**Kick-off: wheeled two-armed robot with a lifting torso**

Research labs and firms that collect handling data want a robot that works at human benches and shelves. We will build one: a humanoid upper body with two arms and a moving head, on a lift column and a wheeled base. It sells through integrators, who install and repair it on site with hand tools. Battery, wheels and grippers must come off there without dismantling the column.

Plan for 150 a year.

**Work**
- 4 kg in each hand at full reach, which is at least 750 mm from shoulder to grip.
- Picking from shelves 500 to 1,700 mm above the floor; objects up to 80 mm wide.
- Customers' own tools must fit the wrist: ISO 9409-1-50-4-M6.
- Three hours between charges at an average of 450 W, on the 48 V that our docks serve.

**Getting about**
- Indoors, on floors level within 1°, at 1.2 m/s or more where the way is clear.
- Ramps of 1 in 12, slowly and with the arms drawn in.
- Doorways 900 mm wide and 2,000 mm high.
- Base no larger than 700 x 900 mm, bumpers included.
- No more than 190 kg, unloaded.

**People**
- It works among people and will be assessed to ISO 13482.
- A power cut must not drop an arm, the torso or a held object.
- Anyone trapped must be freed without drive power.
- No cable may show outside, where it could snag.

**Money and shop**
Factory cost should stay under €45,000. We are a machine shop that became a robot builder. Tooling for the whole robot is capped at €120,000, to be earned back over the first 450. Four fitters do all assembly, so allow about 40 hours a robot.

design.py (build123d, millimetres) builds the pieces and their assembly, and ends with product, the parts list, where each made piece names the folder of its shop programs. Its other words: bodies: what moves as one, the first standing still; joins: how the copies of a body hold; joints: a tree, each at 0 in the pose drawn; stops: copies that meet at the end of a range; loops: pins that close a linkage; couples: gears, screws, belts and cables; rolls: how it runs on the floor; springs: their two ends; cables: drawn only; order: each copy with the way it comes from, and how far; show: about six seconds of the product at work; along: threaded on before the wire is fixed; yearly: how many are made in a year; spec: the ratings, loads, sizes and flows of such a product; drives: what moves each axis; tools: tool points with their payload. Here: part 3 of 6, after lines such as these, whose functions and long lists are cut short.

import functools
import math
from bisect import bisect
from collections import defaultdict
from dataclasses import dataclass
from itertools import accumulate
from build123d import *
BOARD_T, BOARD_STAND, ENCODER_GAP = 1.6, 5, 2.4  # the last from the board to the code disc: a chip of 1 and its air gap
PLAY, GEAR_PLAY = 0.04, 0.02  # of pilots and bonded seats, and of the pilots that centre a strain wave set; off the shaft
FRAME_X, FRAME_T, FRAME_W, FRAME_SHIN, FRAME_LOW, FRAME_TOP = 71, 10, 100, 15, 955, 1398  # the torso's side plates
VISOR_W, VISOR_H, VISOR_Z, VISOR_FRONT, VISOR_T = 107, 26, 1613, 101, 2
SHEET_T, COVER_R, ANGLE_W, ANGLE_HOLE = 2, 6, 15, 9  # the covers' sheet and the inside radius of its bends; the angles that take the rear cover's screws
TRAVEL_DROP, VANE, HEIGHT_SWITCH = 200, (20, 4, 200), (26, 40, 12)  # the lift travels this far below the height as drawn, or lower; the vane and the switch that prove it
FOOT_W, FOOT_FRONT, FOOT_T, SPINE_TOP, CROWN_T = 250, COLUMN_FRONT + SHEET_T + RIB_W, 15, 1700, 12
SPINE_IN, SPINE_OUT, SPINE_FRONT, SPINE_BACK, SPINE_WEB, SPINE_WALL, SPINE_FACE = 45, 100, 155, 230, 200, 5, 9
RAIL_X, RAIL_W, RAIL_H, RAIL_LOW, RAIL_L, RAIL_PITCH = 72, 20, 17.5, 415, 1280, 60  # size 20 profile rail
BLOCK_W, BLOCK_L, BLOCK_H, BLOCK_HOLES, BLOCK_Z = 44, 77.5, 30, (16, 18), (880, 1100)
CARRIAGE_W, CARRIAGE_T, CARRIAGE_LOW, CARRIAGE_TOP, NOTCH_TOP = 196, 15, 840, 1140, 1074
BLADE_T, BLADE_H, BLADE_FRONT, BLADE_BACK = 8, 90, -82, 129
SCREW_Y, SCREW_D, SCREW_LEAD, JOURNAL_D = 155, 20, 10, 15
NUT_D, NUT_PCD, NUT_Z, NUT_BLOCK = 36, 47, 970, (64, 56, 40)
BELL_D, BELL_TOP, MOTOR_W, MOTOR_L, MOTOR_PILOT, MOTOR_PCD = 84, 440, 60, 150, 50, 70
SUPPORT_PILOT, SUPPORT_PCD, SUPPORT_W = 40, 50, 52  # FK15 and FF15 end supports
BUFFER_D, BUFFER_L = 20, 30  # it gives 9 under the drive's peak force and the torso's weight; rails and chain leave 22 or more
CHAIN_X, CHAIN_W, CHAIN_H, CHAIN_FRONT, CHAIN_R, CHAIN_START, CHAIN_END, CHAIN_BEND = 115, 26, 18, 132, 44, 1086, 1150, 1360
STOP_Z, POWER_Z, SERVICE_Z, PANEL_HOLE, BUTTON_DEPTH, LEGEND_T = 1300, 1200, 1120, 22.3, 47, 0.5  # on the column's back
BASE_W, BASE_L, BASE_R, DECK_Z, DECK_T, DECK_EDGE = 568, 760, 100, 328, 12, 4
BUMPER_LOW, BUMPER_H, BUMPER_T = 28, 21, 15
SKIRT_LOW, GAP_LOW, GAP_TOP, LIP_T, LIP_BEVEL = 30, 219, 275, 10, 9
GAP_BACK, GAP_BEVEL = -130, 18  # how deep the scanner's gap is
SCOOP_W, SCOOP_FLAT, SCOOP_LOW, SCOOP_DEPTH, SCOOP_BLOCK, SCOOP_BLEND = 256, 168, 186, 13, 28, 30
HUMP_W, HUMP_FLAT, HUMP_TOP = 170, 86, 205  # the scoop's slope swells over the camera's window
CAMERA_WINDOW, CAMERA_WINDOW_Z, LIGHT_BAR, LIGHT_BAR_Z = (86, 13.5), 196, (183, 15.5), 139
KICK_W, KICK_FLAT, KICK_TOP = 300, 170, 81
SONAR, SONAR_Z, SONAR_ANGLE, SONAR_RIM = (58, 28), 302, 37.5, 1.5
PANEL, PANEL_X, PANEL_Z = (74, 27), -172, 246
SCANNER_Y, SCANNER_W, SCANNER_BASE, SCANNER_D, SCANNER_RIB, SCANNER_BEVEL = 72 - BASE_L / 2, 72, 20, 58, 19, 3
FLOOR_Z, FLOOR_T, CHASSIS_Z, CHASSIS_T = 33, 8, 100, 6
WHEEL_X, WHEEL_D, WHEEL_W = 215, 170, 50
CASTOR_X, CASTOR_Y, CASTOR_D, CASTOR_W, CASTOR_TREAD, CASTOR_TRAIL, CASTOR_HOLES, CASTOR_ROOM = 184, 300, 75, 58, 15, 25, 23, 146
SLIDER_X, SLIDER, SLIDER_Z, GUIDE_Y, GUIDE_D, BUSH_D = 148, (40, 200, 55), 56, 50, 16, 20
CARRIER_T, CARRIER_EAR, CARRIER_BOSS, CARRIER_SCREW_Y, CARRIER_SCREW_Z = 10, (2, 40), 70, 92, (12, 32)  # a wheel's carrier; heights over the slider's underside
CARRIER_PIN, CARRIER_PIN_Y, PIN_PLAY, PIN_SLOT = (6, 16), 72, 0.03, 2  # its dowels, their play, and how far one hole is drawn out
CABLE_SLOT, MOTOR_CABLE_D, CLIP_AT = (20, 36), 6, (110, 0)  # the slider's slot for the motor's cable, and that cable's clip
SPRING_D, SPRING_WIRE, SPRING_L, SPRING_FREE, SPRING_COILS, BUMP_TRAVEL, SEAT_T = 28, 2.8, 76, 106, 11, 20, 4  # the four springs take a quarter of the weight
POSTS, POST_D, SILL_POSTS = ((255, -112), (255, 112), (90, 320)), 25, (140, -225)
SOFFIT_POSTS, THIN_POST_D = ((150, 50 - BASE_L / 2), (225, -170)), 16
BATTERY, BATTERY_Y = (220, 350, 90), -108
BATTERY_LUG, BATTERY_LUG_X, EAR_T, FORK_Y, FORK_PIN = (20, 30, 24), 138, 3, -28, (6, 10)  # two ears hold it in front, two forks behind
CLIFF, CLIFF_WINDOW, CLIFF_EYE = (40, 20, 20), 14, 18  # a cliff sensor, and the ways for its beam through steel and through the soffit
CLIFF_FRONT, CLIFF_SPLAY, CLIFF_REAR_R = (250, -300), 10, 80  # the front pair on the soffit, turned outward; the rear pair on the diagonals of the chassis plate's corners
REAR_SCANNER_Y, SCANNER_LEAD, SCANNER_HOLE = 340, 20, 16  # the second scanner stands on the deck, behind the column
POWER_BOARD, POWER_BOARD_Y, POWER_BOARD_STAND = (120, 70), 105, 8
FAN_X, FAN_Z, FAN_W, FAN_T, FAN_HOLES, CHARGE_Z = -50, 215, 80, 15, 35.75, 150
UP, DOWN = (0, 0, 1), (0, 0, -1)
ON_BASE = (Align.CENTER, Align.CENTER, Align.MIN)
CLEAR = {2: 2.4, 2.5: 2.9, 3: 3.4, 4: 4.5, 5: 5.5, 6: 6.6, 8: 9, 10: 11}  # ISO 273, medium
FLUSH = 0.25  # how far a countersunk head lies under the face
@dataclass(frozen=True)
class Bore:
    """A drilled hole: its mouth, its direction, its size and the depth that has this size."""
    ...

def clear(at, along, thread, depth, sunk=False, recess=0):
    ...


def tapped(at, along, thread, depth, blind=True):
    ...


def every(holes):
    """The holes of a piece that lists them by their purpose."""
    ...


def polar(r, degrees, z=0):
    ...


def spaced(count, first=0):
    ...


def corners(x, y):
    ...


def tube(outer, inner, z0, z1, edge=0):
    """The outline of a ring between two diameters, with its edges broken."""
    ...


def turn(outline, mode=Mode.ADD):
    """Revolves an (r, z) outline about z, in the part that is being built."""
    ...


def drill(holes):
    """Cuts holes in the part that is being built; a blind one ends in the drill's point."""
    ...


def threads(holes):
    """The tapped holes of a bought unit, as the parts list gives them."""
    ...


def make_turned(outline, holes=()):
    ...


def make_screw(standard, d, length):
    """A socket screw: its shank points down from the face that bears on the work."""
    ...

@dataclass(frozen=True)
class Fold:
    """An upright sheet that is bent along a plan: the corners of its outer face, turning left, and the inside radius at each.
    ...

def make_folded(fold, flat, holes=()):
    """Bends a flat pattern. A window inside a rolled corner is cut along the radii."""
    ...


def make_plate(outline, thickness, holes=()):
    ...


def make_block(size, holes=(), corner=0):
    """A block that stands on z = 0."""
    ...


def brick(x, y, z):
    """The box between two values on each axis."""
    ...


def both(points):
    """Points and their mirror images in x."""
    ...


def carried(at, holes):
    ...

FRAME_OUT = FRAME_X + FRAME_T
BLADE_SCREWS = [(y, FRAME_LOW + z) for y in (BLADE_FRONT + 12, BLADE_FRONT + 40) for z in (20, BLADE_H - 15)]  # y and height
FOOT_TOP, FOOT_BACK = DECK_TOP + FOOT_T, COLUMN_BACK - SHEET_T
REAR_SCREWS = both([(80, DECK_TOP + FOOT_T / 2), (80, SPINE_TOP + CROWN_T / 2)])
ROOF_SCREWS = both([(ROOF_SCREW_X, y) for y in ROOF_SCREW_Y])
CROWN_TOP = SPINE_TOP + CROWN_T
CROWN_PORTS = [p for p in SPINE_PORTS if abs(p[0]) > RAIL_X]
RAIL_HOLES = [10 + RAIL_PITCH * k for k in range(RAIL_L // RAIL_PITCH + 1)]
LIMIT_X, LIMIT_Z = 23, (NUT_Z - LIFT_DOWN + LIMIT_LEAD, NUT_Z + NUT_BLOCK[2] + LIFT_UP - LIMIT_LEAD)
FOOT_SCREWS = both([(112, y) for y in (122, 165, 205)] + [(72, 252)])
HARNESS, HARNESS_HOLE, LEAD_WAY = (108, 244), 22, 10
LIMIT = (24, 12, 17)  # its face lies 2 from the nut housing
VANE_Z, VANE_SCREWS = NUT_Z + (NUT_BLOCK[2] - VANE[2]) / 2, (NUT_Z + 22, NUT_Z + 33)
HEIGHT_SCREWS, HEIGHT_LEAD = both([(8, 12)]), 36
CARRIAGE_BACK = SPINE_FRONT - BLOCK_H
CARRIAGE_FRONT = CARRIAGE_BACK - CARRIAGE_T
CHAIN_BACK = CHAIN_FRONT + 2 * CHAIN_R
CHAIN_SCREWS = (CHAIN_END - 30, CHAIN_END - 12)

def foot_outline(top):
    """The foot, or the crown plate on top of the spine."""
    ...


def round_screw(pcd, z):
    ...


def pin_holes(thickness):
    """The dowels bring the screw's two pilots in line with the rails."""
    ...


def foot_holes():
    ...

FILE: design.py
def crown_holes():
    return {"pilot": [Bore((0, SCREW_Y, CROWN_T), DOWN, SUPPORT_PILOT, CROWN_T, "ream")], "pins": pin_holes(CROWN_T), "spine": [clear((x, y, CROWN_T), DOWN, 8, CROWN_T) for x, y in CROWN_PORTS],
            "support": [tapped(p, DOWN, 5, CROWN_T, False) for p in round_screw(SUPPORT_PCD, CROWN_T)], "cap": [tapped((x, y, CROWN_T), DOWN, 4, CROWN_T, False) for x, y in ROOF_SCREWS],
            "cover": [tapped((x, FOOT_BACK, CROWN_T / 2), (0, -1, 0), 4, 8) for x, _ in REAR_SCREWS[:2]]}


def make_column_foot():
    return make_plate(foot_outline(False), FOOT_T, every(foot_holes()))


def make_crown_plate():
    return make_plate(foot_outline(True), CROWN_T, every(crown_holes()))


BELL_H, COUPLING_Z, COUPLING_L, CLAMP_X, CLAMP_Z = BELL_TOP - FOOT_TOP, FOOT_TOP + 2, 44, 12, (7, 37)


def bell_outline():
    r, pilot, seat = BELL_D / 2, (MOTOR_PILOT - PLAY) / 2, SUPPORT_PILOT / 2
    return [(22, -5), (pilot - 0.5, -5), (pilot, -4.5), (pilot, 0), (r - 0.5, 0), (r, 0.5), (r, BELL_H - 0.5), (r - 0.5, BELL_H), (seat + 0.5, BELL_H), (seat, BELL_H - 0.5),
            (seat, BELL_H - 22), (22, BELL_H - 24)]


def bell_holes():
    return [*(tapped(polar(MOTOR_PCD / 2, a, 0), UP, 5, 14) for a in spaced(4, 45)), *(tapped(polar(SUPPORT_PCD / 2, a, BELL_H), DOWN, 5, 12) for a in spaced(4, 45)),
            *(Bore((CLAMP_X, -BELL_D / 2, z + COUPLING_Z - FOOT_TOP), (0, 1, 0), 9, 30) for z in CLAMP_Z)]  # the last two for the coupling's clamp screws


def make_motor_bell():
    return make_turned(bell_outline(), bell_holes())


def carriage_outline():
    """Drawn flat, with y as the height; the blades lie in its two notches."""
    with BuildSketch() as plate:
        with Locations((0, (CARRIAGE_LOW + CARRIAGE_TOP) / 2)):
            RectangleRounded(CARRIAGE_W, CARRIAGE_TOP - CARRIAGE_LOW, 5)
        with Locations(*both([(FRAME_OUT + 20, (FRAME_LOW + NOTCH_TOP) / 2)])):
            Rectangle(40, NOTCH_TOP - FRAME_LOW, mode=Mode.SUBTRACT)
        with Locations(*((0, z) for z in (BLOCK_Z[0] + 20, BLOCK_Z[1] - 25))):
            RectangleRounded(66, 66, 15, mode=Mode.SUBTRACT)
    return plate.sketch


BLADE_ROOTS = [FRAME_LOW + z for z in (11, 34, 57, 80)]
NUT_SCREWS = both([(26, NUT_Z + 21), (19, NUT_Z + 33)])


def carriage_holes():
    return {"blocks": [clear((x + dx, z + dz, CARRIAGE_T), DOWN, 5, CARRIAGE_T) for x in (-RAIL_X, RAIL_X) for z in BLOCK_Z for dx, dz in corners(*BLOCK_HOLES)],
            "nut": [clear((x, z, CARRIAGE_T), DOWN, 5, CARRIAGE_T) for x, z in NUT_SCREWS],
            "blades": [tapped((side * FRAME_OUT, z, CARRIAGE_T / 2), (-side, 0, 0), 8, 14) for side in (-1, 1) for z in BLADE_ROOTS],
            "buffers": [tapped((0, z, CARRIAGE_T / 2), (0, way, 0), 6, 11) for z, way in ((CARRIAGE_LOW, 1), (CARRIAGE_TOP, -1))],
            "chain": [tapped((CARRIAGE_W / 2, z, CARRIAGE_T / 2), (-1, 0, 0), 4, 8) for z in (BLOCK_Z[1] - 6, BLOCK_Z[1] + 6)]}


def make_carriage_plate():
    return make_plate(carriage_outline(), CARRIAGE_T, every(carriage_holes()))


def blade_outline():
    """Drawn flat: x is the product's y, y the height."""
    with BuildSketch() as blade:
        with Locations(((BLADE_FRONT + BLADE_BACK) / 2, FRAME_LOW + BLADE_H / 2)):
            RectangleRounded(BLADE_BACK - BLADE_FRONT, BLADE_H, 2)
        with Locations((15, FRAME_LOW + BLADE_H / 2)):
            SlotOverall(70, 44, mode=Mode.SUBTRACT)
    return blade.sketch


def blade_holes():
    return {"root": [clear((CARRIAGE_BACK - CARRIAGE_T / 2, z, BLADE_T), DOWN, 8, BLADE_T) for z in BLADE_ROOTS], "frame": [clear((y, z, BLADE_T), DOWN, 6, BLADE_T) for y, z in BLADE_SCREWS]}


def make_blade():
    return make_plate(blade_outline(), BLADE_T, every(blade_holes()))


NUT_OFFSET = CARRIAGE_BACK + NUT_BLOCK[1] / 2 - SCREW_Y
NUT_FLANGE_SCREWS = [polar(NUT_PCD / 2, a)[:2] for a in (-45, 0, 45, 135, 180, 225)]  # DIN 69051


def nut_housing_holes():
    """Its screws are tightened last, with the carriage at the bottom, so that the ball screw sets it."""
    return [Bore((0, -NUT_OFFSET, 0), UP, NUT_D, NUT_BLOCK[2], "ream"), *(tapped((x, y - NUT_OFFSET, 0), UP, 6, 12) for x, y in NUT_FLANGE_SCREWS),
            *(tapped((x, -NUT_BLOCK[1] / 2, z - NUT_Z), (0, 1, 0), 5, 11.5) for x, z in NUT_SCREWS),
            *(tapped((-LIMIT_X, NUT_BLOCK[1] / 2, z - NUT_Z), (0, -1, 0), 3, 7.5) for z in VANE_SCREWS)]


def make_nut_housing():
    return make_block(NUT_BLOCK, nut_housing_holes())


def vane_outline():
    """Drawn flat, with y as the height."""
    with BuildSketch() as vane:
        with Locations((0, VANE_Z + VANE[2] / 2)):
            RectangleRounded(VANE[0], VANE[2], 2)
    return vane.sketch


def vane_holes():
    return [clear((0, z, VANE[1]), DOWN, 3, VANE[1], True) for z in VANE_SCREWS]

def make_height_vane():
    return make_plate(vane_outline(), VANE[1], vane_holes())


# ---------------------------------------------------------------- lift: bought pieces
def rail_section(grow=0.0):
    half = [(RAIL_W / 2 + grow, grow), (RAIL_W / 2 + grow, -6), (RAIL_W / 2 - 2.5 + grow, -8.5), (RAIL_W / 2 - 2.5 + grow, -11.5), (RAIL_W / 2 + grow, -14), (RAIL_W / 2 + grow, -RAIL_H - grow)]
    return [*half, *((-x, y) for x, y in half[::-1])]


def rail_holes():
    return [clear((0, -RAIL_H, z), (0, 1, 0), 5, RAIL_H, recess=8.5) for z in RAIL_HOLES]


def make_rail():
    with BuildPart() as rail:
        with BuildSketch():
            Polygon(*rail_section(), align=None)
        extrude(amount=RAIL_L, dir=UP)
        drill(rail_holes())
    return rail.part


def block_holes():
    return [tapped((x, -BLOCK_H, z), (0, 1, 0), 5, 6) for x, z in corners(*BLOCK_HOLES)]


def make_rail_block():
    with BuildPart() as block:
        with BuildSketch():
            with Locations((0, -BLOCK_H)):
                Rectangle(BLOCK_W, BLOCK_H - 4.6, align=(Align.CENTER, Align.MIN))
            Polygon(*rail_section(0.05)[::-1], align=None, mode=Mode.SUBTRACT)
        extrude(amount=BLOCK_L / 2, both=True)
        drill(block_holes())
    return block.part


def make_ball_screw():
    """With the cap off, a 6 mm key in its top winds the torso up against the brake, when the battery is dead too."""
    r, j, shoulder, top, end = SCREW_D / 2, JOURNAL_D / 2, BELL_TOP + 15, SPINE_TOP - 2, CROWN_TOP + 8
    with BuildPart() as screw:
        turn([(0, COUPLING_Z + 24), (6, COUPLING_Z + 24), (6, BELL_TOP - 32), (j, BELL_TOP - 32), (j, shoulder), (r, shoulder), (r, top), (j, top), (j, end), (0, end)])
        with BuildSketch(Plane.XY.offset(end)):
            RegularPolygon(3, 6, major_radius=False)
        extrude(amount=-7, mode=Mode.SUBTRACT)
    return screw.part


def nut_holes():
    return [clear((x, y, -10), UP, 6, 10) for x, y in NUT_FLANGE_SCREWS]


NIPPLE_PORT = tapped((0, 22, -5), (0, -1, 0), 6, 7.5)


def make_grease_nipple():
    """DIN 71412 A, M6, with its ball."""
    with BuildPart() as nipple:
        with BuildSketch():
            RegularPolygon(3.5, 6, major_radius=False, rotation=30)
        extrude(amount=3)
        turn([(0, -5.5), (2.4, -5.5), (3, -4.9), (3, 3), (2.45, 4.4), (2.45, 5.8), (3.25, 6.8), (3.25, 7.9), (1.6, 10.5), (1, 10.5), (1, 10), (0, 10)])
        with Locations((0, 0, 9.6)):
            Sphere(0.9)
        turn(tube(2.5, 0, -5.5, 3), Mode.SUBTRACT)
    return nipple.part


def make_ball_nut():
    with BuildPart() as nut:
        turn([(SCREW_D / 2 + 0.05, -10), (29, -10), (29, 0), (NUT_D / 2 - 0.01, 0), (NUT_D / 2 - 0.01, 44), (SCREW_D / 2 + 0.05, 44)])
        add(brick((-30, 30), (-22, 22), (-11, 45)), mode=Mode.INTERSECT)
        drill([*nut_holes(), NIPPLE_PORT, Bore(NIPPLE_PORT.at, NIPPLE_PORT.along, 3, 12)])
    return nut.part


def support_holes(flange):
    return [clear(polar(SUPPORT_PCD / 2, a, flange), DOWN, 5, flange) for a in spaced(4, 45)]


def make_support_housing(flange, pilot):
    with BuildPart() as housing:
        with BuildSketch():
            RectangleRounded(SUPPORT_W, SUPPORT_W, 8)
        extrude(amount=flange)
        turn(tube(SUPPORT_PILOT - 0.02, 0, -pilot, 0))
        Hole(11.1)
        drill(support_holes(flange))
    return housing.part


def motor_holes():
    return [clear(polar(MOTOR_PCD / 2, a, -8), UP, 5, 8) for a in spaced(4, 45)]


def make_lift_motor_case():
    with BuildPart() as motor:
        with BuildSketch():
            RectangleRounded(MOTOR_W, MOTOR_W, 4)
        extrude(amount=-8)
        with BuildSketch(Plane.XY.offset(-8)) as frame:
            Rectangle(MOTOR_W, MOTOR_W)
            chamfer(frame.vertices(), 18)
        extrude(amount=8 - MOTOR_L)
        turn(tube(MOTOR_PILOT - 0.02, 0, 0, 3))
        drill([*motor_holes(), Bore((0, 0, 3), DOWN, 14.1, 63, blind=True)])
    return motor.part


def limit_holes():
    return [clear((x, 0, LIMIT[2]), DOWN, 3, LIMIT[2], recess=5.5) for x in (-7, 7)]


def height_switch_holes():
    return [clear((x, z, HEIGHT_SWITCH[2]), DOWN, 3, HEIGHT_SWITCH[2], recess=3.5) for x, z in HEIGHT_SCREWS]


def coupling_holes():
    return {"heads": [clear((CLAMP_X, -20, z), (0, 1, 0), 4, 19.4, recess=13) for z in CLAMP_Z], "threads": [tapped((CLAMP_X, 0.6, z), (0, 1, 0), 4, 18, False) for z in CLAMP_Z]}


def make_coupling():
    """Two slit clamping hubs with the discs between them."""
    with BuildPart() as coupling:
        turn([(7, 0), (19, 0), (20, 1), (20, 14), (18.5, 14), (18.5, 30), (20, 30), (20, COUPLING_L - 1), (19, COUPLING_L), (6, COUPLING_L), (6, 22), (7, 22)])
        add([brick((0, 21), (-0.6, 0.6), z) for z in ((-1, 21), (23, COUPLING_L + 1))], mode=Mode.SUBTRACT)
        drill(every(coupling_holes()))
    return coupling.part


def make_buffer():
    return make_turned([(0, -10), (3, -10), (3, 0), (BUFFER_D / 2, 0), (BUFFER_D / 2, BUFFER_L - 1), (BUFFER_D / 2 - 1, BUFFER_L), (0, BUFFER_L)])


def make_drag_chain():
    """A run of plastic links, open inside, with the bracket of its fixed end."""
    def run(width, height, past):
        with BuildSketch(Plane.YZ.offset(CHAIN_X - width / 2)) as side:
            for r, mode in ((CHAIN_R + height / 2, Mode.ADD), (CHAIN_R - height / 2, Mode.SUBTRACT)):
                with Locations((CHAIN_FRONT + CHAIN_R, CHAIN_BEND)):
                    Circle(r, mode=mode)
                    Rectangle(2 * r, CHAIN_BEND - CHAIN_START + past, align=(Align.CENTER, Align.MAX), mode=mode)
        return Solid.extrude(side.sketch.face(), (width, 0, 0))
    inner = CHAIN_X - CHAIN_W / 2
    with BuildPart() as chain:
        add(run(CHAIN_W, CHAIN_H, 0))
        add(run(CHAIN_W - 4, CHAIN_H - 4, 1), mode=Mode.SUBTRACT)
        add(brick((inner - 1, inner + CHAIN_W + 1), (CHAIN_FRONT + CHAIN_R, CHAIN_BACK + CHAIN_H), (CHAIN_START - 1, CHAIN_END)), mode=Mode.SUBTRACT)
        add(brick((SPINE_OUT, inner + 1), (CHAIN_BACK - 28, CHAIN_BACK), (CHAIN_END - 38, CHAIN_END + 15)))
        drill(chain_holes()["spine"])
    return chain.part


def make_chain_bracket():
    with BuildPart() as bracket:
        add(brick((CARRIAGE_W / 2, CHAIN_X - CHAIN_W / 2 - 0.1), (CARRIAGE_FRONT, CHAIN_FRONT), (CHAIN_START, BLOCK_Z[1] + 14)))
        drill(chain_holes()["carriage"])
    return bracket.part


def chain_holes():
    face = CHAIN_X - CHAIN_W / 2 + 1
    return {"carriage": [clear((face - 1.1, CARRIAGE_BACK - CARRIAGE_T / 2, h.at[1]), (-1, 0, 0), 4, 4) for h in carriage_holes()["chain"]],
            "spine": [clear((face, CHAIN_BACK - 20, z), (-1, 0, 0), 4, face - SPINE_OUT) for z in CHAIN_SCREWS]}


def make_panel_button(head):
    """For a 22 mm panel hole, with the panel's face at z = 0."""
    return make_turned([(0, -BUTTON_DEPTH), (11, -BUTTON_DEPTH), (11, 0), (14.75, 0), *head, (0, head[-1][1])])


def make_flanged(size, depth, rim, rim_t, rim_z, corner):
    """A unit that lies in a panel's opening, from z = -depth to 0, with a rim all round it."""
    with BuildPart() as unit:
        with BuildSketch():
            RectangleRounded(*size, corner)
        extrude(amount=-depth)
        with BuildSketch(Plane.XY.offset(rim_z)):
            RectangleRounded(size[0] + 2 * rim, size[1] + 2 * rim, corner + rim)
        extrude(amount=rim_t)
    return unit.part


# ---------------------------------------------------------------- base: shells
BASE_FRONT, BASE_SEAM = -BASE_L / 2, GAP_BACK + GAP_BEVEL
SILL_Z, SOFFIT_TOP, SHELL_TOP = GAP_LOW - LIP_T, GAP_TOP + LIP_T, DECK_Z - 0.6
FRONT_SHELL = Fold(((-BASE_W / 2, BASE_SEAM - 0.3), (-BASE_W / 2, BASE_FRONT), (BASE_W / 2, BASE_FRONT), (BASE_W / 2, BASE_SEAM - 0.3)), (BASE_R - SHEET_T,) * 2)
REAR_SHELL = Fold(((BASE_W / 2, BASE_SEAM + 2), (BASE_W / 2, -BASE_FRONT), (-BASE_W / 2, -BASE_FRONT), (-BASE_W / 2, BASE_SEAM + 2)), (BASE_R - SHEET_T,) * 2)
GAP_WALL = Fold(((-BASE_W / 2, BASE_SEAM), (GAP_BEVEL - BASE_W / 2, GAP_BACK), (BASE_W / 2 - GAP_BEVEL, GAP_BACK), (BASE_W / 2, BASE_SEAM)), (SHEET_T,) * 2)
EDGE_Z = FLOOR_Z + FLOOR_T / 2
KICK_SCREWS = both([(80, BASE_FRONT)])  # behind the bumper
# Skirt and rear shell come off with their halves of the bumper, by flush screws in the chassis plate's edge and in two lugs under the deck
SKIRT_SCREWS = both([(BASE_W / 2, y) for y in (-135, -260)])
SHELL_SCREWS = both([(BASE_W / 2, -100), (BASE_W / 2, 240), (150, -BASE_FRONT)])
SHELL_SCREW_Z, LUG, LUG_Y, LUG_SCREWS = CHASSIS_Z + CHASSIS_T / 2, (16, 30, 12), -80, (-9, 9)
LUG_X = BASE_W / 2 - SHEET_T - LUG[0] / 2
CHARGE_BLOCK = (110, 34)


def inward(x):
    """The way into the base from a point on a shell's side, or else on its back."""
    return Vector(-math.copysign(1, x), 0) if abs(x) == BASE_W / 2 else Vector(0, -1)


def shell_holes(rear):
    points = [(x, y, SHELL_SCREW_Z) for x, y in (SHELL_SCREWS if rear else SKIRT_SCREWS)] + both([(BASE_W / 2, LUG_Y, DECK_Z - LUG[2] / 2)]) * rear
    return [clear(p, inward(p[0]), 3, SHEET_T, True) for p in points]


def shell_thread(at, way):
    """The tapped hole behind a shell's screw, with a lead-in for the foot of its head."""
    return Bore(tuple(at), tuple(way), 3, 8, "tap", True, sink=3.6)


def lug_holes():
    return [shell_thread((LUG[0] / 2, 0, LUG[2] / 2), (-1, 0, 0)), *(tapped((0, y, 0), UP, 4, LUG[2], False) for y in LUG_SCREWS)]


def make_shell_lug():
    return make_block(LUG, lug_holes())


def wave(width, flat, rim, floor):
    """The corners of a scoop that is width wide at the height rim and flat wide at the height floor."""
    return [(-width / 2, rim), (-flat / 2, floor), (flat / 2, floor), (width / 2, rim)]


def wave_sketch(width, flat, rim, floor, past, x=0.0):
    """That scoop with its floor's corners rounded, running on past its rim."""
    with BuildSketch() as sketch:
        points = [(-width / 2, rim + past), *wave(width, flat, rim, floor), (width / 2, rim + past)]
        Polygon(*((x + a, b) for a, b in (points if past > 0 else points[::-1])), align=None)
        fillet(sketch.vertices().filter_by_position(Axis.Y, floor - 0.1, floor + 0.1), 40)
    return sketch.sketch


def skirt_flat():
    middle = FRONT_SHELL.length / 2
    with BuildSketch() as flat:
        with Locations((0, SKIRT_LOW)):
            Rectangle(FRONT_SHELL.length, SILL_Z - SKIRT_LOW, align=(Align.MIN, Align.MIN))
        add(wave_sketch(SCOOP_W, SCOOP_FLAT, SILL_Z, SCOOP_LOW, 20, middle), mode=Mode.SUBTRACT)
        fillet(flat.vertices().group_by(Axis.Y)[-1].filter_by_position(Axis.X, middle - SCOOP_W, middle + SCOOP_W), SCOOP_BLEND)
        add(wave_sketch(KICK_W, KICK_FLAT, BUMPER_LOW + BUMPER_H - 2, KICK_TOP, -30, middle), mode=Mode.SUBTRACT)
        with Locations((middle, LIGHT_BAR_Z)):
            SlotOverall(*LIGHT_BAR, mode=Mode.SUBTRACT)
    return flat.sketch


def make_skirt():
    return make_folded(FRONT_SHELL, skirt_flat(), shell_holes(False))


def kick_panel_outline():
    rim = BUMPER_LOW + BUMPER_H - 2.3
    with BuildSketch() as panel:
        add(wave_sketch(KICK_W - 0.6, KICK_FLAT - 0.3, rim, KICK_TOP - 0.3, SKIRT_LOW - rim))
        with Locations(*((x, EDGE_Z) for x, _ in KICK_SCREWS)):
            Circle(CLEAR[4] / 2, mode=Mode.SUBTRACT)
    return panel.sketch


def make_kick_panel():
    return make_plate(kick_panel_outline(), SHEET_T)


def brow_flat():
    middle, corner = FRONT_SHELL.length / 2, BASE_W / 2 - BASE_R + math.radians(SONAR_ANGLE) * (BASE_R - SHEET_T / 2)
    with BuildSketch() as flat:
        with Locations((0, SOFFIT_TOP)):
            Rectangle(FRONT_SHELL.length, SHELL_TOP - SOFFIT_TOP, align=(Align.MIN, Align.MIN))
        with Locations(*((middle + s, SONAR_Z) for s in (-corner, 0, corner))):
            SlotOverall(*SONAR, mode=Mode.SUBTRACT)
    return flat.sketch


def make_brow():
    return make_folded(FRONT_SHELL, brow_flat())


def rear_shell_flat():
    """With the fan's grille, the air inlet, the opening of the charge contacts, and a window in each corner for a cliff sensor's beam."""
    def back(x):
        return REAR_SHELL.along(1, x, -BASE_FRONT)
    with BuildSketch() as flat:
        with Locations((0, SKIRT_LOW)):
            Rectangle(REAR_SHELL.length, SHELL_TOP - SKIRT_LOW, align=(Align.MIN, Align.MIN))
        with Locations(*((back(FAN_X + x), FAN_Z + z) for x, z in corners(FAN_HOLES, FAN_HOLES))):
            Circle(CLEAR[4] / 2, mode=Mode.SUBTRACT)
        with Locations((back(FAN_X), FAN_Z), (back(-FAN_X), FAN_Z)):
            with GridLocations(1, 9, 1, 7):
                SlotOverall(58, 5, mode=Mode.SUBTRACT)
        with Locations((back(0), CHARGE_Z)):
            RectangleRounded(*CHARGE_BLOCK, 3, mode=Mode.SUBTRACT)
        with Locations(*((s + allowance / 2, CHASSIS_Z + CHASSIS_T + CLIFF_REAR_R - BASE_R + SHEET_T / 2) for *_, s, allowance in REAR_SHELL.layout[1])):
            SlotOverall(1.5 * CLIFF_WINDOW, CLIFF_WINDOW, mode=Mode.SUBTRACT)
    return flat.sketch


def make_rear_shell():
    return make_folded(REAR_SHELL, rear_shell_flat(), shell_holes(True))


def gap_wall_flat():
    with BuildSketch() as flat:
        with Locations((2, SILL_Z)):
            Rectangle(GAP_WALL.length - 4, SOFFIT_TOP - SILL_Z, align=(Align.MIN, Align.MIN))
        with Locations((GAP_WALL.along(1, PANEL_X, GAP_BACK), PANEL_Z)):
            RectangleRounded(PANEL[0] - 6, PANEL[1] - 6, 1, mode=Mode.SUBTRACT)
    return flat.sketch


def make_gap_wall():
    return make_folded(GAP_WALL, gap_wall_flat())


def lip_outline(sill):
    """The plan of the gap's floor (the sill, with the scoop's notch) and of its ceiling (the soffit)."""
    with BuildSketch() as plan:
        Polygon((-BASE_W / 2, BASE_FRONT), (BASE_W / 2, BASE_FRONT), (BASE_W / 2, BASE_SEAM - 4), (BASE_W / 2 - 3, BASE_SEAM - 4), (BASE_W / 2 - GAP_BEVEL + 1, GAP_BACK),
                (GAP_BEVEL - 1 - BASE_W / 2, GAP_BACK), (3 - BASE_W / 2, BASE_SEAM - 4), (-BASE_W / 2, BASE_SEAM - 4), align=None)
        fillet(plan.vertices().group_by(Axis.Y)[0], BASE_R)
        fillet(plan.vertices().filter_by_position(Axis.Y, GAP_BACK - 0.1, GAP_BACK + 0.1), 8)
        if sill:
            with Locations((0, BASE_FRONT)):
                RectangleRounded(SCOOP_W + 20, 2 * SCOOP_BLOCK, 6, mode=Mode.SUBTRACT)
    return plan.sketch


SCANNER_SCREWS, CLIFF_SCREWS = both([(27, SCANNER_LEAD)]), both([(15, 0)])


def cliff_frames(front):
    """Where a pair of cliff sensors stands in the plan; each looks along its -y. The front spots lie 299 from the middle and 306 ahead of the castors, the rear ones 315 and 136,
    so all four are outside every wheel's track, and meet an edge first at any angle."""
    if front:
        return [Pos(side * CLIFF_FRONT[0], CLIFF_FRONT[1]) * Rot(0, 0, side * CLIFF_SPLAY) for side in (-1, 1)]
    return [Pos(side * (BASE_W / 2 - BASE_R), BASE_L / 2 - BASE_R) * Rot(0, 0, side * 135) * Pos(0, -CLIFF_REAR_R) for side in (-1, 1)]


CAMERA_SLOT = [v - 3 for v in CAMERA_WINDOW]
BASE_CAMERA = (CAMERA_SLOT[0] - 0.4, CAMERA_SLOT[1] - 0.4, 20)  # its face lies 0.3 behind the window
BASE_CAMERA_BACK = BASE_FRONT + SHEET_T + 1 + VISOR_T + 0.3 + BASE_CAMERA[2]


def lip_holes(sill):
    """Both are drawn with the face that shows upward. A cliff sensor's slanted beam crosses its hole's axis halfway through the soffit."""
    if not sill:
        return {"posts": [clear((x, y, LIP_T), DOWN, 5, LIP_T, True) for x, y in both(SOFFIT_POSTS)],
                "cliff": [h for at in cliff_frames(True) for h in carried(at, [clear((x, y, LIP_T), DOWN, 3, LIP_T, True) for x, y in CLIFF_SCREWS])],
                "beams": [h for at in cliff_frames(True) for h in carried(at, [Bore((0, -LIP_T / 2, LIP_T), DOWN, CLIFF_EYE, LIP_T)])]}
    return {"posts": [clear((x, y, LIP_T), DOWN, 8, LIP_T, True) for x, y in both([SILL_POSTS])], "scanner": [clear((x, SCANNER_Y + y, 0), UP, 3, LIP_T) for x, y in SCANNER_SCREWS],
            "cable": [Bore((0, SCANNER_Y + SCANNER_LEAD, LIP_T), DOWN, 12, LIP_T)]}


def lip_edge():
    """The line of the bevel, round the front."""
    with BuildLine() as edge:
        FilletPolyline((BASE_W / 2, BASE_SEAM + 10), (BASE_W / 2, BASE_FRONT), (-BASE_W / 2, BASE_FRONT), (-BASE_W / 2, BASE_SEAM + 10), radius=BASE_R)
    return edge.wire()


def make_lip(sill):
    with BuildPart() as bevelled:
        with BuildSketch():
            RectangleRounded(BASE_W, BASE_L, BASE_R)
        extrude(amount=LIP_T)
        chamfer(bevelled.edges().group_by(Axis.Z)[-1], LIP_BEVEL)
    with BuildPart() as lip:
        extrude(lip_outline(sill), amount=LIP_T, dir=UP)
        add(bevelled.part, mode=Mode.INTERSECT)
        drill(every(lip_holes(sill)))
    return lip.part


def make_scoop():
    """The recess in the skirt's upper edge, with the hump that holds the camera and its window."""
    half, inside, back = SCOOP_W / 2 + 9.8, BASE_FRONT + SHEET_T, BASE_FRONT + SCOOP_BLOCK - 0.2

    def upright_at(y, sketch):
        return Plane((0, y, 0), x_dir=(1, 0, 0), z_dir=(0, -1, 0)) * sketch.face()
    with BuildPart() as scoop:
        with BuildSketch(Plane.YZ.offset(-half)):
            Polygon((inside, SCOOP_LOW - 8), (back, SCOOP_LOW - 8), (back, GAP_LOW), (BASE_FRONT + LIP_BEVEL, GAP_LOW), (inside, GAP_LOW - LIP_BEVEL + SHEET_T), align=None)
        extrude(amount=2 * half, dir=(1, 0, 0))
        fillet(scoop.edges().filter_by(Axis.Z).group_by(Axis.Y)[-1], 6)
        add(Solid.make_loft([upright_at(y, wave_sketch(SCOOP_W, SCOOP_FLAT - 0.6 * rise, SILL_Z + rise, SCOOP_LOW + rise, 30)).outer_wire()
                             for y, rise in ((inside - 1, -1), (inside + SCOOP_DEPTH, SCOOP_DEPTH))], True), mode=Mode.SUBTRACT)
        add(Solid.make_loft([upright_at(y, wave_sketch(width, HUMP_FLAT, low, HUMP_TOP, SCOOP_LOW - 4 - low)).outer_wire()
                             for y, width, low in ((inside + 1, HUMP_FLAT + 40, SCOOP_LOW), (inside + SCOOP_DEPTH + 1, HUMP_W, SCOOP_LOW + 8))], True))
        for depth, size in ((VISOR_T, CAMERA_WINDOW), (SCOOP_BLOCK, CAMERA_SLOT)):
            with BuildSketch(Plane((0, inside + 1, CAMERA_WINDOW_Z), x_dir=(1, 0, 0), z_dir=(0, 1, 0))):
                SlotOverall(*size)
            extrude(amount=depth, mode=Mode.SUBTRACT)
        add([brick(x, (inside + SCOOP_DEPTH + 3, back + 1), (SCOOP_LOW - 9, GAP_LOW - 3)) for x in ((8 - half, -50), (50, half - 8))], mode=Mode.SUBTRACT)
    return scoop.part


CLIP_W, CLIP_T, CLIP_REACH = 10, 1.2, 11  # a P-clip's band, and its screw from the cable


def deck_holes():
    return {"posts": [clear((x, y, DECK_T), DOWN, 8, DECK_T, True) for x, y in both(POSTS) + corners(SLIDER_X, GUIDE_Y)],
            "lugs": [clear((x, y, DECK_T), DOWN, 4, DECK_T, True) for x, y in both([(LUG_X, LUG_Y + y) for y in LUG_SCREWS])],
            "scanner": [clear((x, REAR_SCANNER_Y + y, 0), UP, 3, DECK_T) for x, y in SCANNER_SCREWS],
            "clips": [Bore((x, CLIP_AT[1] + CLIP_REACH, 0), UP, 4, 8, "tap", True, spare=1.75) for x in (-CLIP_AT[0], CLIP_AT[0])],
            "foot": [tapped((x, y, DECK_T), DOWN, 8, DECK_T, False) for x, y in FOOT_SCREWS], "soffit": [Bore((x, y, 0), UP, 5, 8.5, "tap", True, spare=1.75) for x, y in both(SOFFIT_POSTS)]}


def deck_openings():
    """For the lift's motor and the cables, under the column and the rear scanner."""
    return [((0, SCREW_Y), 90), (HARNESS, HARNESS_HOLE), ((0, HARNESS[1]), HARNESS_HOLE), ((0, REAR_SCANNER_Y + SCANNER_LEAD), SCANNER_HOLE)]


def deck_outline():
    with BuildSketch() as plan:
        RectangleRounded(BASE_W, BASE_L, BASE_R)
        for at, d in deck_openings():
            with Locations(at):
                Circle(d / 2, mode=Mode.SUBTRACT)
    return plan.sketch


def make_deck():
    with BuildPart() as deck:
        extrude(deck_outline(), amount=DECK_T)
        fillet(deck.faces().sort_by(Axis.Z)[-1].outer_wire().edges(), DECK_EDGE)
        drill(every(deck_holes()))
    return deck.part


def make_bumper():
    """Half of the contact edge, with a channel behind it that clears the kick panel's screws."""
    with BuildPart() as bumper:
        with BuildSketch(Plane.XY.offset(BUMPER_LOW)):
            RectangleRounded(BASE_W + 2 * BUMPER_T, BASE_L + 2 * BUMPER_T, BASE_R + BUMPER_T)
        extrude(amount=BUMPER_H)
        fillet(bumper.edges().group_by(Axis.Z)[0] + bumper.edges().group_by(Axis.Z)[-1], 7)
        for grow, low, height in ((0, BUMPER_LOW, BUMPER_H), (3, EDGE_Z - 4.5, 9)):
            with BuildSketch(Plane.XY.offset(low)):
                RectangleRounded(BASE_W + 2 * grow, BASE_L + 2 * grow, BASE_R + grow)
            extrude(amount=height, mode=Mode.SUBTRACT)
        split(bisect_by=Plane.XZ.offset(0.5))
    return bumper.part


# ---------------------------------------------------------------- base: chassis
CHASSIS_TOP, FLOOR_TOP = CHASSIS_Z + CHASSIS_T, FLOOR_Z + FLOOR_T
HANGERS = both([*POSTS, SILL_POSTS])
FORK_PINS, BATTERY_LUGS = both([(BATTERY[0] / 2 + 8, FORK_Y)]), both([(BATTERY_LUG_X, BATTERY_Y - BATTERY[1] / 2 + EAR_T + BATTERY_LUG[1] / 2)])
EAR_SCREW_Z = BATTERY_LUG[2] - 7
POWER_BOARD_SCREWS = corners(POWER_BOARD[0] / 2 - 5, POWER_BOARD[1] / 2 - 5)
# Bought electronics: name, what it is sold as, grams, finish, size, place, and the plate that it stands on.
UNITS = (("Main computer", "embedded GPU computer 275 TOPS, 12 V 60 W, with fan", 1600, "dark grey paint", (110, 110, 72), (-50, 235), "chassis"),
         ("Wheel drive", "two-axis hub motor servo drive 48 V, 2 x 15 A, 24 V supply for logic and brakes, stop and brake release inputs, encoder outputs, CAN", 450, "blue paint", (97, 140, 31), (65, 222), "chassis"),
         ("Lift drive", "servo drive 48 V 30 A peak, 24 V supply for logic and brake, stop and brake release inputs, CAN", 380, "blue paint", (100, 62, 32), (-190, 158), "chassis"),
         ("Ethernet switch", "eight-port Ethernet switch 12 V 5 W", 250, "black paint", (100, 60, 25), (190, 160), "chassis"),
         ("Converter 24 V", "DC-DC converter 48 V to 24 V 240 W", 320, "aluminium", (74, 64, 32), (-205, -160), "chassis"),
         ("Converter 12 V", "DC-DC converter 48 V to 12 V 180 W", 320, "aluminium", (74, 64, 32), (205, -160), "chassis"),
         ("Drive contactor", "two-pole contactor 48 V DC 80 A, poles in series, through terminal for the return, coil 24 V, with precharge", 380, "black plastic", (46, 56, 60), (-92, 108), "chassis"),
         ("Safety controller", "safety controller 24 V, twenty safe inputs, three 8.2 k contact edge inputs, speed monitor, instant and delayed outputs, Ethernet",
          320, "yellow plastic", (60, 56, 75), (93, 108), "chassis"),
         ("Braking resistor", "braking resistor 10 ohm 100 W, aluminium-cased", 300, "aluminium", (150, 40, 22), (0, 160), "floor"),
         ("Inertial unit", "inertial measurement unit 12 V, CAN", 60, "red paint", (46, 40, 20), (0, 0), "floor"),
         ("Inclinometer", "two-axis safety inclinometer 24 V, gyro-compensated, safe switching outputs at 1.5 and 5 degrees", 140, "yellow plastic", (60, 48, 26), (0, 70), "floor"))
CHASSIS_WAYS, BUMPER_LEADS = ((-45, 160),), ((264, -150), (264, 150))
CHASSIS_WINDOWS = ((BATTERY_Y, 150, 270), (-318, 200, 70), (332, 120, 50))  # they save weight: y, width and length
POWER_PLUGS = {"battery": (-46, -20), "drives": (-46, 20), "charger": (42, 26), "button": (52, 14), "Converter 24 V": (-30, -26), "Converter 12 V": (30, -26), "safety": (52, 0), "computer": (50, -14),
               "switch": (12, -26), "fan": (-28, 26), "wake": (-52, -8), "lights": (-14, -26), "display": (0, -26), "scanner": (-14, -14),
               "rear scanner": (19, -2), "Wheel drive": (41, 0), "Lift drive": (22, 12), "arm logic": (36, 11)}
FLOOR_SENSOR, FLOOR_SENSOR_Y = (34, 50, FLOOR_Z - 10), CASTOR_TRAIL - CASTOR_Y  # between the front castors, which lift it over a step


def unit_screws(size):
    """Two screws on a diagonal."""
    return [(side * (size[0] / 2 - 9), side * (size[1] / 2 - 9)) for side in (-1, 1)]


def unit_holes(plate, thickness):
    return [clear((x + dx, y + dy, 0), UP, 4, thickness) for *_, size, (x, y), on in UNITS if on == plate for dx, dy in unit_screws(size)]


def base_plate_outline(floor):
    """Both plates are open to the sides, so that a wheel comes out with its carrier once the skirt and the rear shell are off."""
    with BuildSketch() as plate:
        RectangleRounded(BASE_W - 2 * SHEET_T, BASE_L - 2 * SHEET_T, BASE_R - SHEET_T)
        with Locations(*both([(BASE_W / 2, 0)])):
            RectangleRounded(BASE_W - 2 * WHEEL_X + WHEEL_W + (10 if floor else 30), WHEEL_D + 8, 6, mode=Mode.SUBTRACT)
        if floor:
            with Locations(*corners(CASTOR_X, CASTOR_Y)):
                Circle(CASTOR_ROOM / 2, mode=Mode.SUBTRACT)
        else:
            inner, outer = SLIDER_X - SLIDER[0] / 2 - 2, WHEEL_X - WHEEL_W / 2
            with Locations(*both([((inner + outer) / 2, 0)])):
                RectangleRounded(outer - inner, SLIDER[1] + 8, 4, mode=Mode.SUBTRACT)
            with Locations(*(at * Pos(0, CLIFF_REAR_R - BASE_R) for at in cliff_frames(False))):
                RectangleRounded(CLIFF_WINDOW, 2 * (BASE_R - CLIFF_REAR_R) + CLIFF_WINDOW, 4, mode=Mode.SUBTRACT)
            for y, width, length in CHASSIS_WINDOWS:
                with Locations((0, y)):
                    RectangleRounded(width, length, 20, mode=Mode.SUBTRACT)
            with Locations(*CHASSIS_WAYS):
                SlotOverall(50, 24, mode=Mode.SUBTRACT)
    return plate.sketch


def floor_holes():
    """The guide posts' holes are plain, so that the posts are set to their slider before they are tightened."""
    return {"hangers": [clear((x, y, 0), UP, 8, FLOOR_T, True) for x, y in HANGERS], "guides": [clear((x, y, 0), UP, 8, FLOOR_T) for x, y in corners(SLIDER_X, GUIDE_Y)],
            "units": unit_holes("floor", FLOOR_T), "sensor": [clear((0, FLOOR_SENSOR_Y + y, FLOOR_T), DOWN, 3, FLOOR_T) for y in (-18, 18)],
            "cables": [Bore((x, y, FLOOR_T), DOWN, LEAD_WAY, FLOOR_T) for x, y in ((0, FLOOR_SENSOR_Y), *BUMPER_LEADS)],
            "kick": [tapped((x, y + SHEET_T, FLOOR_T / 2), (0, 1, 0), 4, 8) for x, y in KICK_SCREWS]}


def chassis_holes():
    return {"hangers": [clear((x, y, 0), UP, 8, CHASSIS_T) for x, y in HANGERS], "units": unit_holes("chassis", CHASSIS_T), "cables": [Bore((x, y, CHASSIS_T), DOWN, LEAD_WAY, CHASSIS_T) for x, y in BUMPER_LEADS],
            "cliff": [h for at in cliff_frames(False) for h in carried(at, [clear((x, y, 0), UP, 3, CHASSIS_T) for x, y in CLIFF_SCREWS])],
            "castors": [clear((x + dx, y + dy, CHASSIS_T), DOWN, 6, CHASSIS_T) for x, y in corners(CASTOR_X, CASTOR_Y) for dx, dy in corners(CASTOR_HOLES, CASTOR_HOLES)],
            "forks": [tapped((x, y, CHASSIS_T), DOWN, 5, CHASSIS_T, False) for x, y in FORK_PINS],
            "lugs": [clear((x, y + dy, 0), UP, 5, CHASSIS_T) for x, y in BATTERY_LUGS for dy in LUG_SCREWS],
            "board": [tapped((x, POWER_BOARD_Y + y, CHASSIS_T), DOWN, 2.5, CHASSIS_T, False) for x, y in POWER_BOARD_SCREWS],
            "shells": [shell_thread(Vector(x, y, CHASSIS_T / 2) + inward(x) * SHEET_T, inward(x)) for x, y in SKIRT_SCREWS + SHELL_SCREWS]}


def make_floor_plate():
    return make_plate(base_plate_outline(True), FLOOR_T, every(floor_holes()))


def make_chassis_plate():
    return make_plate(base_plate_outline(False), CHASSIS_T, every(chassis_holes()))


def battery_lug_holes():
    return [tapped((0, -BATTERY_LUG[1] / 2, EAR_SCREW_Z), (0, 1, 0), 6, 15), *(tapped((0, y, 0), UP, 5, 9.5) for y in LUG_SCREWS)]


def make_battery_lug():
    return make_block(BATTERY_LUG, battery_lug_holes())


def post_holes(length):
    return [tapped((0, 0, 0), UP, 8, 22), tapped((0, 0, length), DOWN, 8, 22)]


def make_post(d, length):
    with BuildPart() as post:
        Cylinder(d / 2, length, align=ON_BASE)
        drill(post_holes(length))
    return post.part


def make_sleeve(outer, wall, length):
    with BuildPart() as sleeve:
        with BuildSketch():
            Circle(outer / 2)
            Circle(outer / 2 - wall, mode=Mode.SUBTRACT)
        extrude(amount=length)
    return sleeve.part


SLIDER_TOP, AXLE_Z = SLIDER_Z + SLIDER[2], WHEEL_D / 2
SEAT_Z = SLIDER_TOP + SPRING_L
SLEEVES = {"Floor hanger": (20, 5, CHASSIS_Z - FLOOR_TOP), "Soffit spacer": (THIN_POST_D, 5, DECK_Z - SOFFIT_TOP), "Guide spacer": (22, 2.5, DECK_Z - SEAT_Z - SEAT_T)}
POST_SIZES = {"Deck post": (POST_D, DECK_Z - CHASSIS_TOP), "Sill post": (20, SILL_Z - CHASSIS_TOP)}
AXLE_SCREWS, AXLE_PILOT, CARRIER_X = corners(14, 14), 20, SLIDER_X + SLIDER[0] / 2
CARRIER_SCREWS = both([(CARRIER_SCREW_Y, z) for z in CARRIER_SCREW_Z])  # outside the tyre and between the two plates, where a key reaches them from the side
CARRIER_PINS = both([(CARRIER_PIN_Y, sum(CARRIER_SCREW_Z) / 2)])


def slider_holes():
    face = SLIDER[0] / 2
    return [*(Bore((0, y, SLIDER[2]), DOWN, BUSH_D, SLIDER[2], "ream") for y in (-GUIDE_Y, GUIDE_Y)), *(tapped((face, y, z), (-1, 0, 0), 6, 14) for y, z in CARRIER_SCREWS),
            *(Bore((face, y, z), (-1, 0, 0), CARRIER_PIN[0] - 0.02, CARRIER_PIN[1] / 2 + 0.5, "ream", True) for y, z in CARRIER_PINS)]


def make_wheel_slider():
    """The motor's cable rises through the slot in its top, far from the chassis plate's edges."""
    with BuildPart() as slider:
        Box(*SLIDER, align=ON_BASE)
        with Locations((0, 0, SLIDER[2])):
            Box(SLIDER[0], *CABLE_SLOT, align=(Align.CENTER, Align.CENTER, Align.MAX), mode=Mode.SUBTRACT)
        drill(slider_holes())
    return slider.part


def carrier_outline():
    """Drawn flat, with y as the height over the slider's underside. Its ears pass between the floor plate and the chassis plate."""
    (low, high), ear, boss = CARRIER_EAR, SLIDER[1] / 2, CARRIER_BOSS / 2
    half = [(ear, low), (ear, high), (boss + SLIDER[2] - high, high), (boss, SLIDER[2])]
    with BuildSketch() as carrier:
        Polygon(*half, *((-x, y) for x, y in half[::-1]), align=None)
        fillet(carrier.vertices(), 3)
    return carrier.sketch


def carrier_holes():
    z = AXLE_Z - SLIDER_Z
    return {"pilot": [Bore((0, z, CARRIER_T), DOWN, AXLE_PILOT, CARRIER_T, "ream")], "motor": [clear((x, z + dz, 0), UP, 6, CARRIER_T, True) for x, dz in AXLE_SCREWS],
            "slider": [clear((x, y, CARRIER_T), DOWN, 6, CARRIER_T) for x, y in CARRIER_SCREWS], "pins": [Bore((x, y, CARRIER_T), DOWN, CARRIER_PIN[0] + PIN_PLAY, CARRIER_T, "ream") for x, y in CARRIER_PINS]}


def carrier_slot():
    """One dowel's hole is drawn out along the line of the two, so that any carrier fits any slider."""
    with BuildSketch() as slot:
        with Locations(CARRIER_PINS[0]):
            SlotCenterToCenter(PIN_SLOT, CARRIER_PIN[0] + PIN_PLAY)
    return slot.sketch


def make_wheel_carrier():
    with BuildPart() as carrier:
        add(make_plate(carrier_outline(), CARRIER_T, every(carrier_holes())))
        extrude(carrier_slot(), amount=CARRIER_T, mode=Mode.SUBTRACT)
    return carrier.part


def spring_seat_outline():
    nose = SPRING_L - BUMP_TRAVEL
    return [(GUIDE_D / 2 + 0.1, -nose), (9.7, -nose), (10, 0.5 - nose), (10, 0), (15, 0), (15, SEAT_T), (GUIDE_D / 2 + 0.1, SEAT_T)]


def make_spring_seat():
    return make_turned(spring_seat_outline())

def make_power_board():
    with BuildPart() as board:
        with BuildSketch():
            RectangleRounded(*POWER_BOARD, 3)
            with Locations(*POWER_BOARD_SCREWS):
                Circle(1.35, mode=Mode.SUBTRACT)
        extrude(amount=BOARD_T)
    return board.part


# ---------------------------------------------------------------- base: bought pieces
AXLE_L = WHEEL_X - WHEEL_W / 2 - CARRIER_X - CARRIER_T  # from the carrier's face to the wheel


def hub_stator_holes():
    return [tapped((x, y, 0), UP, 6, 9) for x, y in AXLE_SCREWS]


def make_hub_stator():
    """Axle flange and stator; z runs outward from the carrier's face."""
    pilot = (AXLE_PILOT - PLAY) / 2
    return make_turned([(0, 1 - CARRIER_T), (pilot, 1 - CARRIER_T), (pilot, 0), (26, 0), (26, AXLE_L - 0.5), (15, AXLE_L - 0.5), (15, AXLE_L + 6), (60, AXLE_L + 6), (60, AXLE_L + WHEEL_W - 8), (0, AXLE_L + WHEEL_W - 8)], hub_stator_holes())


def make_hub_wheel():
    r, near, far = WHEEL_D / 2, AXLE_L, AXLE_L + WHEEL_W
    return make_turned([(15.05, near), (r - 4, near), (r - 1, near + 1), (r, near + 4), (r, far - 4), (r - 1, far - 1), (r - 4, far), (66, far), (64, far - 2), (0, far - 2), (0, far - 7), (61, far - 7), (61, near + 5), (15.05, near + 5)])


def castor_holes():
    return [tapped((x, y, CHASSIS_Z), DOWN, 6, 8, False) for x, y in corners(CASTOR_HOLES, CASTOR_HOLES)]


def make_castor_plate():
    with BuildPart() as plate:
        with BuildSketch(Plane.XY.offset(CHASSIS_Z)):
            RectangleRounded(60, 60, 6)
        extrude(amount=-8)
        turn([(0, CHASSIS_Z - 8), (10, CHASSIS_Z - 8), (10, CHASSIS_Z - 15), (13, CHASSIS_Z - 15), (13, CHASSIS_Z - 18), (0, CHASSIS_Z - 18)])
        drill(castor_holes())
    return plate.part


def make_castor_fork():
    web, top = CASTOR_W / 2 - CASTOR_TREAD - 0.5, CHASSIS_Z - 8.1
    with BuildPart() as fork:
        with BuildSketch(Plane.YZ):
            Polygon((-20, top - 12), (-12, 40), (CASTOR_TRAIL - 16, 11), (CASTOR_TRAIL + 14, 11), (CASTOR_TRAIL + 24, 45), (20, top - 12), align=None)
        extrude(amount=web, both=True)
        turn(tube(50, 0, top - 14, top))
        turn([(0, top + 1), (10.05, top + 1), (10.05, CHASSIS_Z - 14.9), (13.1, CHASSIS_Z - 14.9), (13.1, CHASSIS_Z - 18.1), (0, CHASSIS_Z - 18.1)], Mode.SUBTRACT)
        drill([Bore((-web, CASTOR_TRAIL, CASTOR_D / 2), (1, 0, 0), 10.06, 2 * web)])
    return fork.part


def make_castor_wheels():
    r, far = CASTOR_D / 2, CASTOR_W / 2
    half = [(5, far - CASTOR_TREAD), (r - 3, far - CASTOR_TREAD), (r, far - CASTOR_TREAD + 3), (r, far - 3), (r - 3, far), (r - 9, far), (r - 11, far - 2), (0, far - 2)]
    return make_turned([*half, *((a, -z) for a, z in half[::-1])])


def battery_holes():
    return [clear((x, -BATTERY[1] / 2, EAR_SCREW_Z), (0, 1, 0), 6, EAR_T) for x, _ in BATTERY_LUGS]


def make_battery():
    """With the skirt off and the two screws of its ears out, it slides out forward."""
    half, front = BATTERY_LUG_X + BATTERY_LUG[0] / 2, -BATTERY[1] / 2
    with BuildPart() as pack:
        with BuildSketch():
            RectangleRounded(*BATTERY[:2], 6)
        extrude(amount=BATTERY[2])
        add(brick((-half, half), (front, front + EAR_T), (0, BATTERY_LUG[2])))
        with BuildSketch():
            with Locations((0, FORK_Y - BATTERY_Y)):
                RectangleRounded(BATTERY[0] + 30, 24, 2)
            with Locations(*((x, y - BATTERY_Y + 10) for x, y in FORK_PINS)):
                SlotCenterToCenter(21, FORK_PIN[0] + 0.4, rotation=90, mode=Mode.SUBTRACT)
        extrude(amount=FORK_PIN[1] - 0.2)
        drill(battery_holes())
    return pack.part


def make_shoulder_screw():
    """ISO 7379, with an M5 thread; its shoulder stands on z = 0."""
    r, top = FORK_PIN[0] / 2, FORK_PIN[1] + 4.5
    with BuildPart() as screw:
        turn([(0, -9.5), (2, -9.5), (2.5, -9), (2.5, 0), (r, 0), (r, FORK_PIN[1]), (5, FORK_PIN[1]), (5, top - 0.4), (4.6, top), (0, top)])
        with BuildSketch(Plane.XY.offset(top)):
            RegularPolygon(1.5, 6, major_radius=False)
        extrude(amount=-2.4, mode=Mode.SUBTRACT)
    return screw.part


def box_holes(points, thread):
    return [tapped((x, y, 0), UP, thread, 8) for x, y in points]


def make_unit(size, holes):
    """A cased electronic unit with a ribbed top."""
    with BuildPart() as unit:
        with BuildSketch():
            RectangleRounded(*size[:2], 3)
        extrude(amount=size[2])
        with BuildSketch(Plane.XY.offset(size[2])):
            with GridLocations(8, 1, int(size[0] / 8) - 2, 1):
                Rectangle(3, size[1] / 2)
        extrude(amount=-2, mode=Mode.SUBTRACT)
        drill(holes)
    return unit.part


def floor_sensor_holes():
    return [tapped((0, y, FLOOR_SENSOR[2]), DOWN, 3, 8) for y in (-18, 18)]


def scanner_holes():
    return box_holes(SCANNER_SCREWS, 3)


def make_scanner():
    top, front = GAP_TOP - GAP_LOW - 1, 4 - SCANNER_W / 2
    with BuildPart() as scanner:
        with BuildSketch():
            Rectangle(SCANNER_W, -2 * front)
        extrude(amount=SCANNER_BASE)
        chamfer(scanner.edges().filter_by(Axis.Z) + scanner.edges().group_by(Axis.Z)[-1], SCANNER_BEVEL)
        turn([(0, SCANNER_BASE), (SCANNER_D / 2, SCANNER_BASE), (SCANNER_D / 2, top - 1), (SCANNER_D / 2 - 1, top), (0, top)])
        add(brick((-SCANNER_RIB / 2, SCANNER_RIB / 2), (front, 0), (0, top)))
        drill(scanner_holes())
    return scanner.part


SONAR_EYES, SONAR_EYE_D = (-14, 14), 20


def make_sonar():
    with BuildPart() as sonar:
        with BuildSketch():
            SlotOverall(SONAR[0] - 1.6, SONAR[1] - 0.1)
        extrude(amount=-20)
        chamfer(sonar.edges().group_by(Axis.Z)[-1], SONAR_RIM)
        with Locations(*((x, 0) for x in SONAR_EYES)):
            Hole(SONAR_EYE_D / 2, 5)
    return sonar.part


def fan_holes():
    return [Bore((x, y, 0), UP, 4.3, FAN_T) for x, y in corners(FAN_HOLES, FAN_HOLES)]


def make_fan():
    with BuildPart() as fan:
        with BuildSketch():
            RectangleRounded(FAN_W, FAN_W, 4)
            Circle(FAN_W / 2 - 2, mode=Mode.SUBTRACT)
            Circle(16)
            with PolarLocations(27, 7):
                Rectangle(24, 3, rotation=15)
        extrude(amount=FAN_T)
        drill(fan_holes())
    return fan.part


def make_lock_nut():
    """ISO 10511, M4."""
    with BuildPart() as nut:
        with BuildSketch():
            RegularPolygon(3.5, 6, major_radius=False)
        extrude(amount=3.2)
        turn([(0, 3.2), (3.3, 3.2), (2.8, 5), (0, 5)])
        Hole(2)
    return nut.part


def make_p_clip():
    """Its lower leg lies on z = 0, with the cable along y and the screw toward x."""
    r = MOTOR_CABLE_D / 2 + CLIP_T
    with BuildPart() as clip:
        with BuildSketch(Plane.XZ):
            Rectangle(CLIP_REACH + CLIP_W / 2, 2 * CLIP_T, align=(Align.MIN, Align.MIN))
            with Locations((0, r)):
                Circle(r)
                Circle(MOTOR_CABLE_D / 2, mode=Mode.SUBTRACT)
        extrude(amount=CLIP_W / 2, both=True)
        fillet(clip.edges().filter_by(Axis.Z).group_by(Axis.X)[-1], 0.4 * CLIP_W)
        drill(clip_holes())
    return clip.part


def clip_holes():
    return [clear((CLIP_REACH, 0, 2 * CLIP_T), DOWN, 4, 2 * CLIP_T)]


def make_grommet(hole, length):
    """Its rim lies on z = 0; its body is drawn a little larger than the hole."""
    r = hole / 2
    return make_turned([(r - 1.5, -length), (r, -length), (r + 0.2, 1 - length), (r + 0.2, 0), (r + 2, 0), (r + 2, 1.5), (r - 1.5, 1.5)])


# ---------------------------------------------------------------- the parts list, and where each copy goes
WHITE, GREY, DARK, BLACK, ANODISED = "#f2f4f1 paint", "#a9a9ab plastic", "#3a3a3c paint", "#161617 plastic", "#1c1c1e anodised"
ALU, SHEET, STEEL, NYLON, MOULDED = "aluminium 6061-T6", "aluminium 5052-H32", "mild steel S235", "PA12", "PC-ABS"
X, Y, Z = Vector(1, 0, 0), Vector(0, 1, 0), Vector(0, 0, 1)
pieces, makers, places, bodies = {}, {}, defaultdict(list), defaultdict(list, base=[])
joins, joints, drives, couples, loops, stops, springs, cables, tools = ([] for _ in range(9))


def made(name, material, finish, maker, *sizes, **more):
    pieces[name] = {"folder": name.lower().replace(" ", "_"), "material": material, "finish": finish, **more}
    makers[name] = functools.partial(maker, *sizes)


def bought(name, sold_as, grams, finish, maker, *sizes, material="steel", holes=(), **more):
    pieces[name] = {"bought": sold_as, "grams": grams, "finish": finish, "material": material, **({"threads": threads(holes)} if threads(holes) else {}), **more}
    makers[name] = functools.partial(maker, *sizes)


def put(name, body, at=Location()):
    """Places a copy of a piece on a body, and gives the copy's name."""
    places[name].append(at)
    bodies[body].append(f"{name}-{len(places[name])}")
    return bodies[body][-1]


def copies(name):
    shape = makers[name]()
    return [at * shape for at in places[name]]


def heading(at, way=UP):
    """A direction of the frame at, in the product."""
    return (at * Pos(tuple(way))).position - at.position


def spot(at, point):
    return (at * Pos(tuple(point))).position


def step(names, way=None, travel=0):
    names = [names] if isinstance(names, str) else list(names)
    return {"put": names, "from": list(way), "travel": travel} if travel else {"put": names}


def group(name, steps):
    return {"group": name, "steps": steps}


def screws(standard, d, length, body, holes, at=Location(), lift=0, well=0, locked=True):
    """Puts a screw into each hole of a list that lies in the frame at; gives their steps, one for each direction. lift: how far over the hole its head bears.
    Machine screws are locked, but for those through ABS and PC-ABS, which thread lock would crack."""
    kind = {"ISO4762": "Cap screw M", "ISO7380": "Button screw M", "ISO10642": "Countersunk screw M", "TAPPING": "Tapping screw "}[standard]
    name, by_way = f"{kind}{d}x{length}{' with thread lock' * (locked and standard != 'TAPPING')}", defaultdict(list)
    pieces[name] = {"bought": f"{standard} {'M' * (standard != 'TAPPING')}{d}x{length}"}
    makers[name] = functools.partial(make_screw, standard, d, length)
    for h in holes:
        seat = at * Plane(Vector(h.at) + Vector(h.along) * (FLUSH * bool(h.sink) + sum(h.recess[1:]) - lift), z_dir=-Vector(h.along)).location
        by_way[tuple(round(v, 6) for v in heading(seat))].append(put(name, body, seat))
    return [step(names, way, length + 2 + well) for way, names in by_way.items()]


def mirrored(holes):
    return [Bore((-h.at[0], *h.at[1:]), (-h.along[0], *h.along[1:]), h.d, h.depth, h.kind, h.blind, h.sink, h.recess) for h in holes]


def facing(at, way, x_dir=X):
    """A frame whose z points that way."""
    return Plane(at, x_dir=x_dir, z_dir=way).location


def slide(name, on, moves, at, axis, ends, **more):
    """A slide with its two ends, each (value, the two copies that meet there)."""
    joints.append({"name": name, "type": "slide", "on": on, "moves": moves, "at": list(at), "axis": list(axis), "range": [value for value, _ in ends], **more})
    stops.extend({"joint": name, "at": value, "between": between} for value, between in ends)


def hinge(name, on, moves, at, axis, **more):
    joints.append({"name": name, "type": "hinge", "on": on, "moves": moves, "at": list(at), "axis": list(axis), **more})
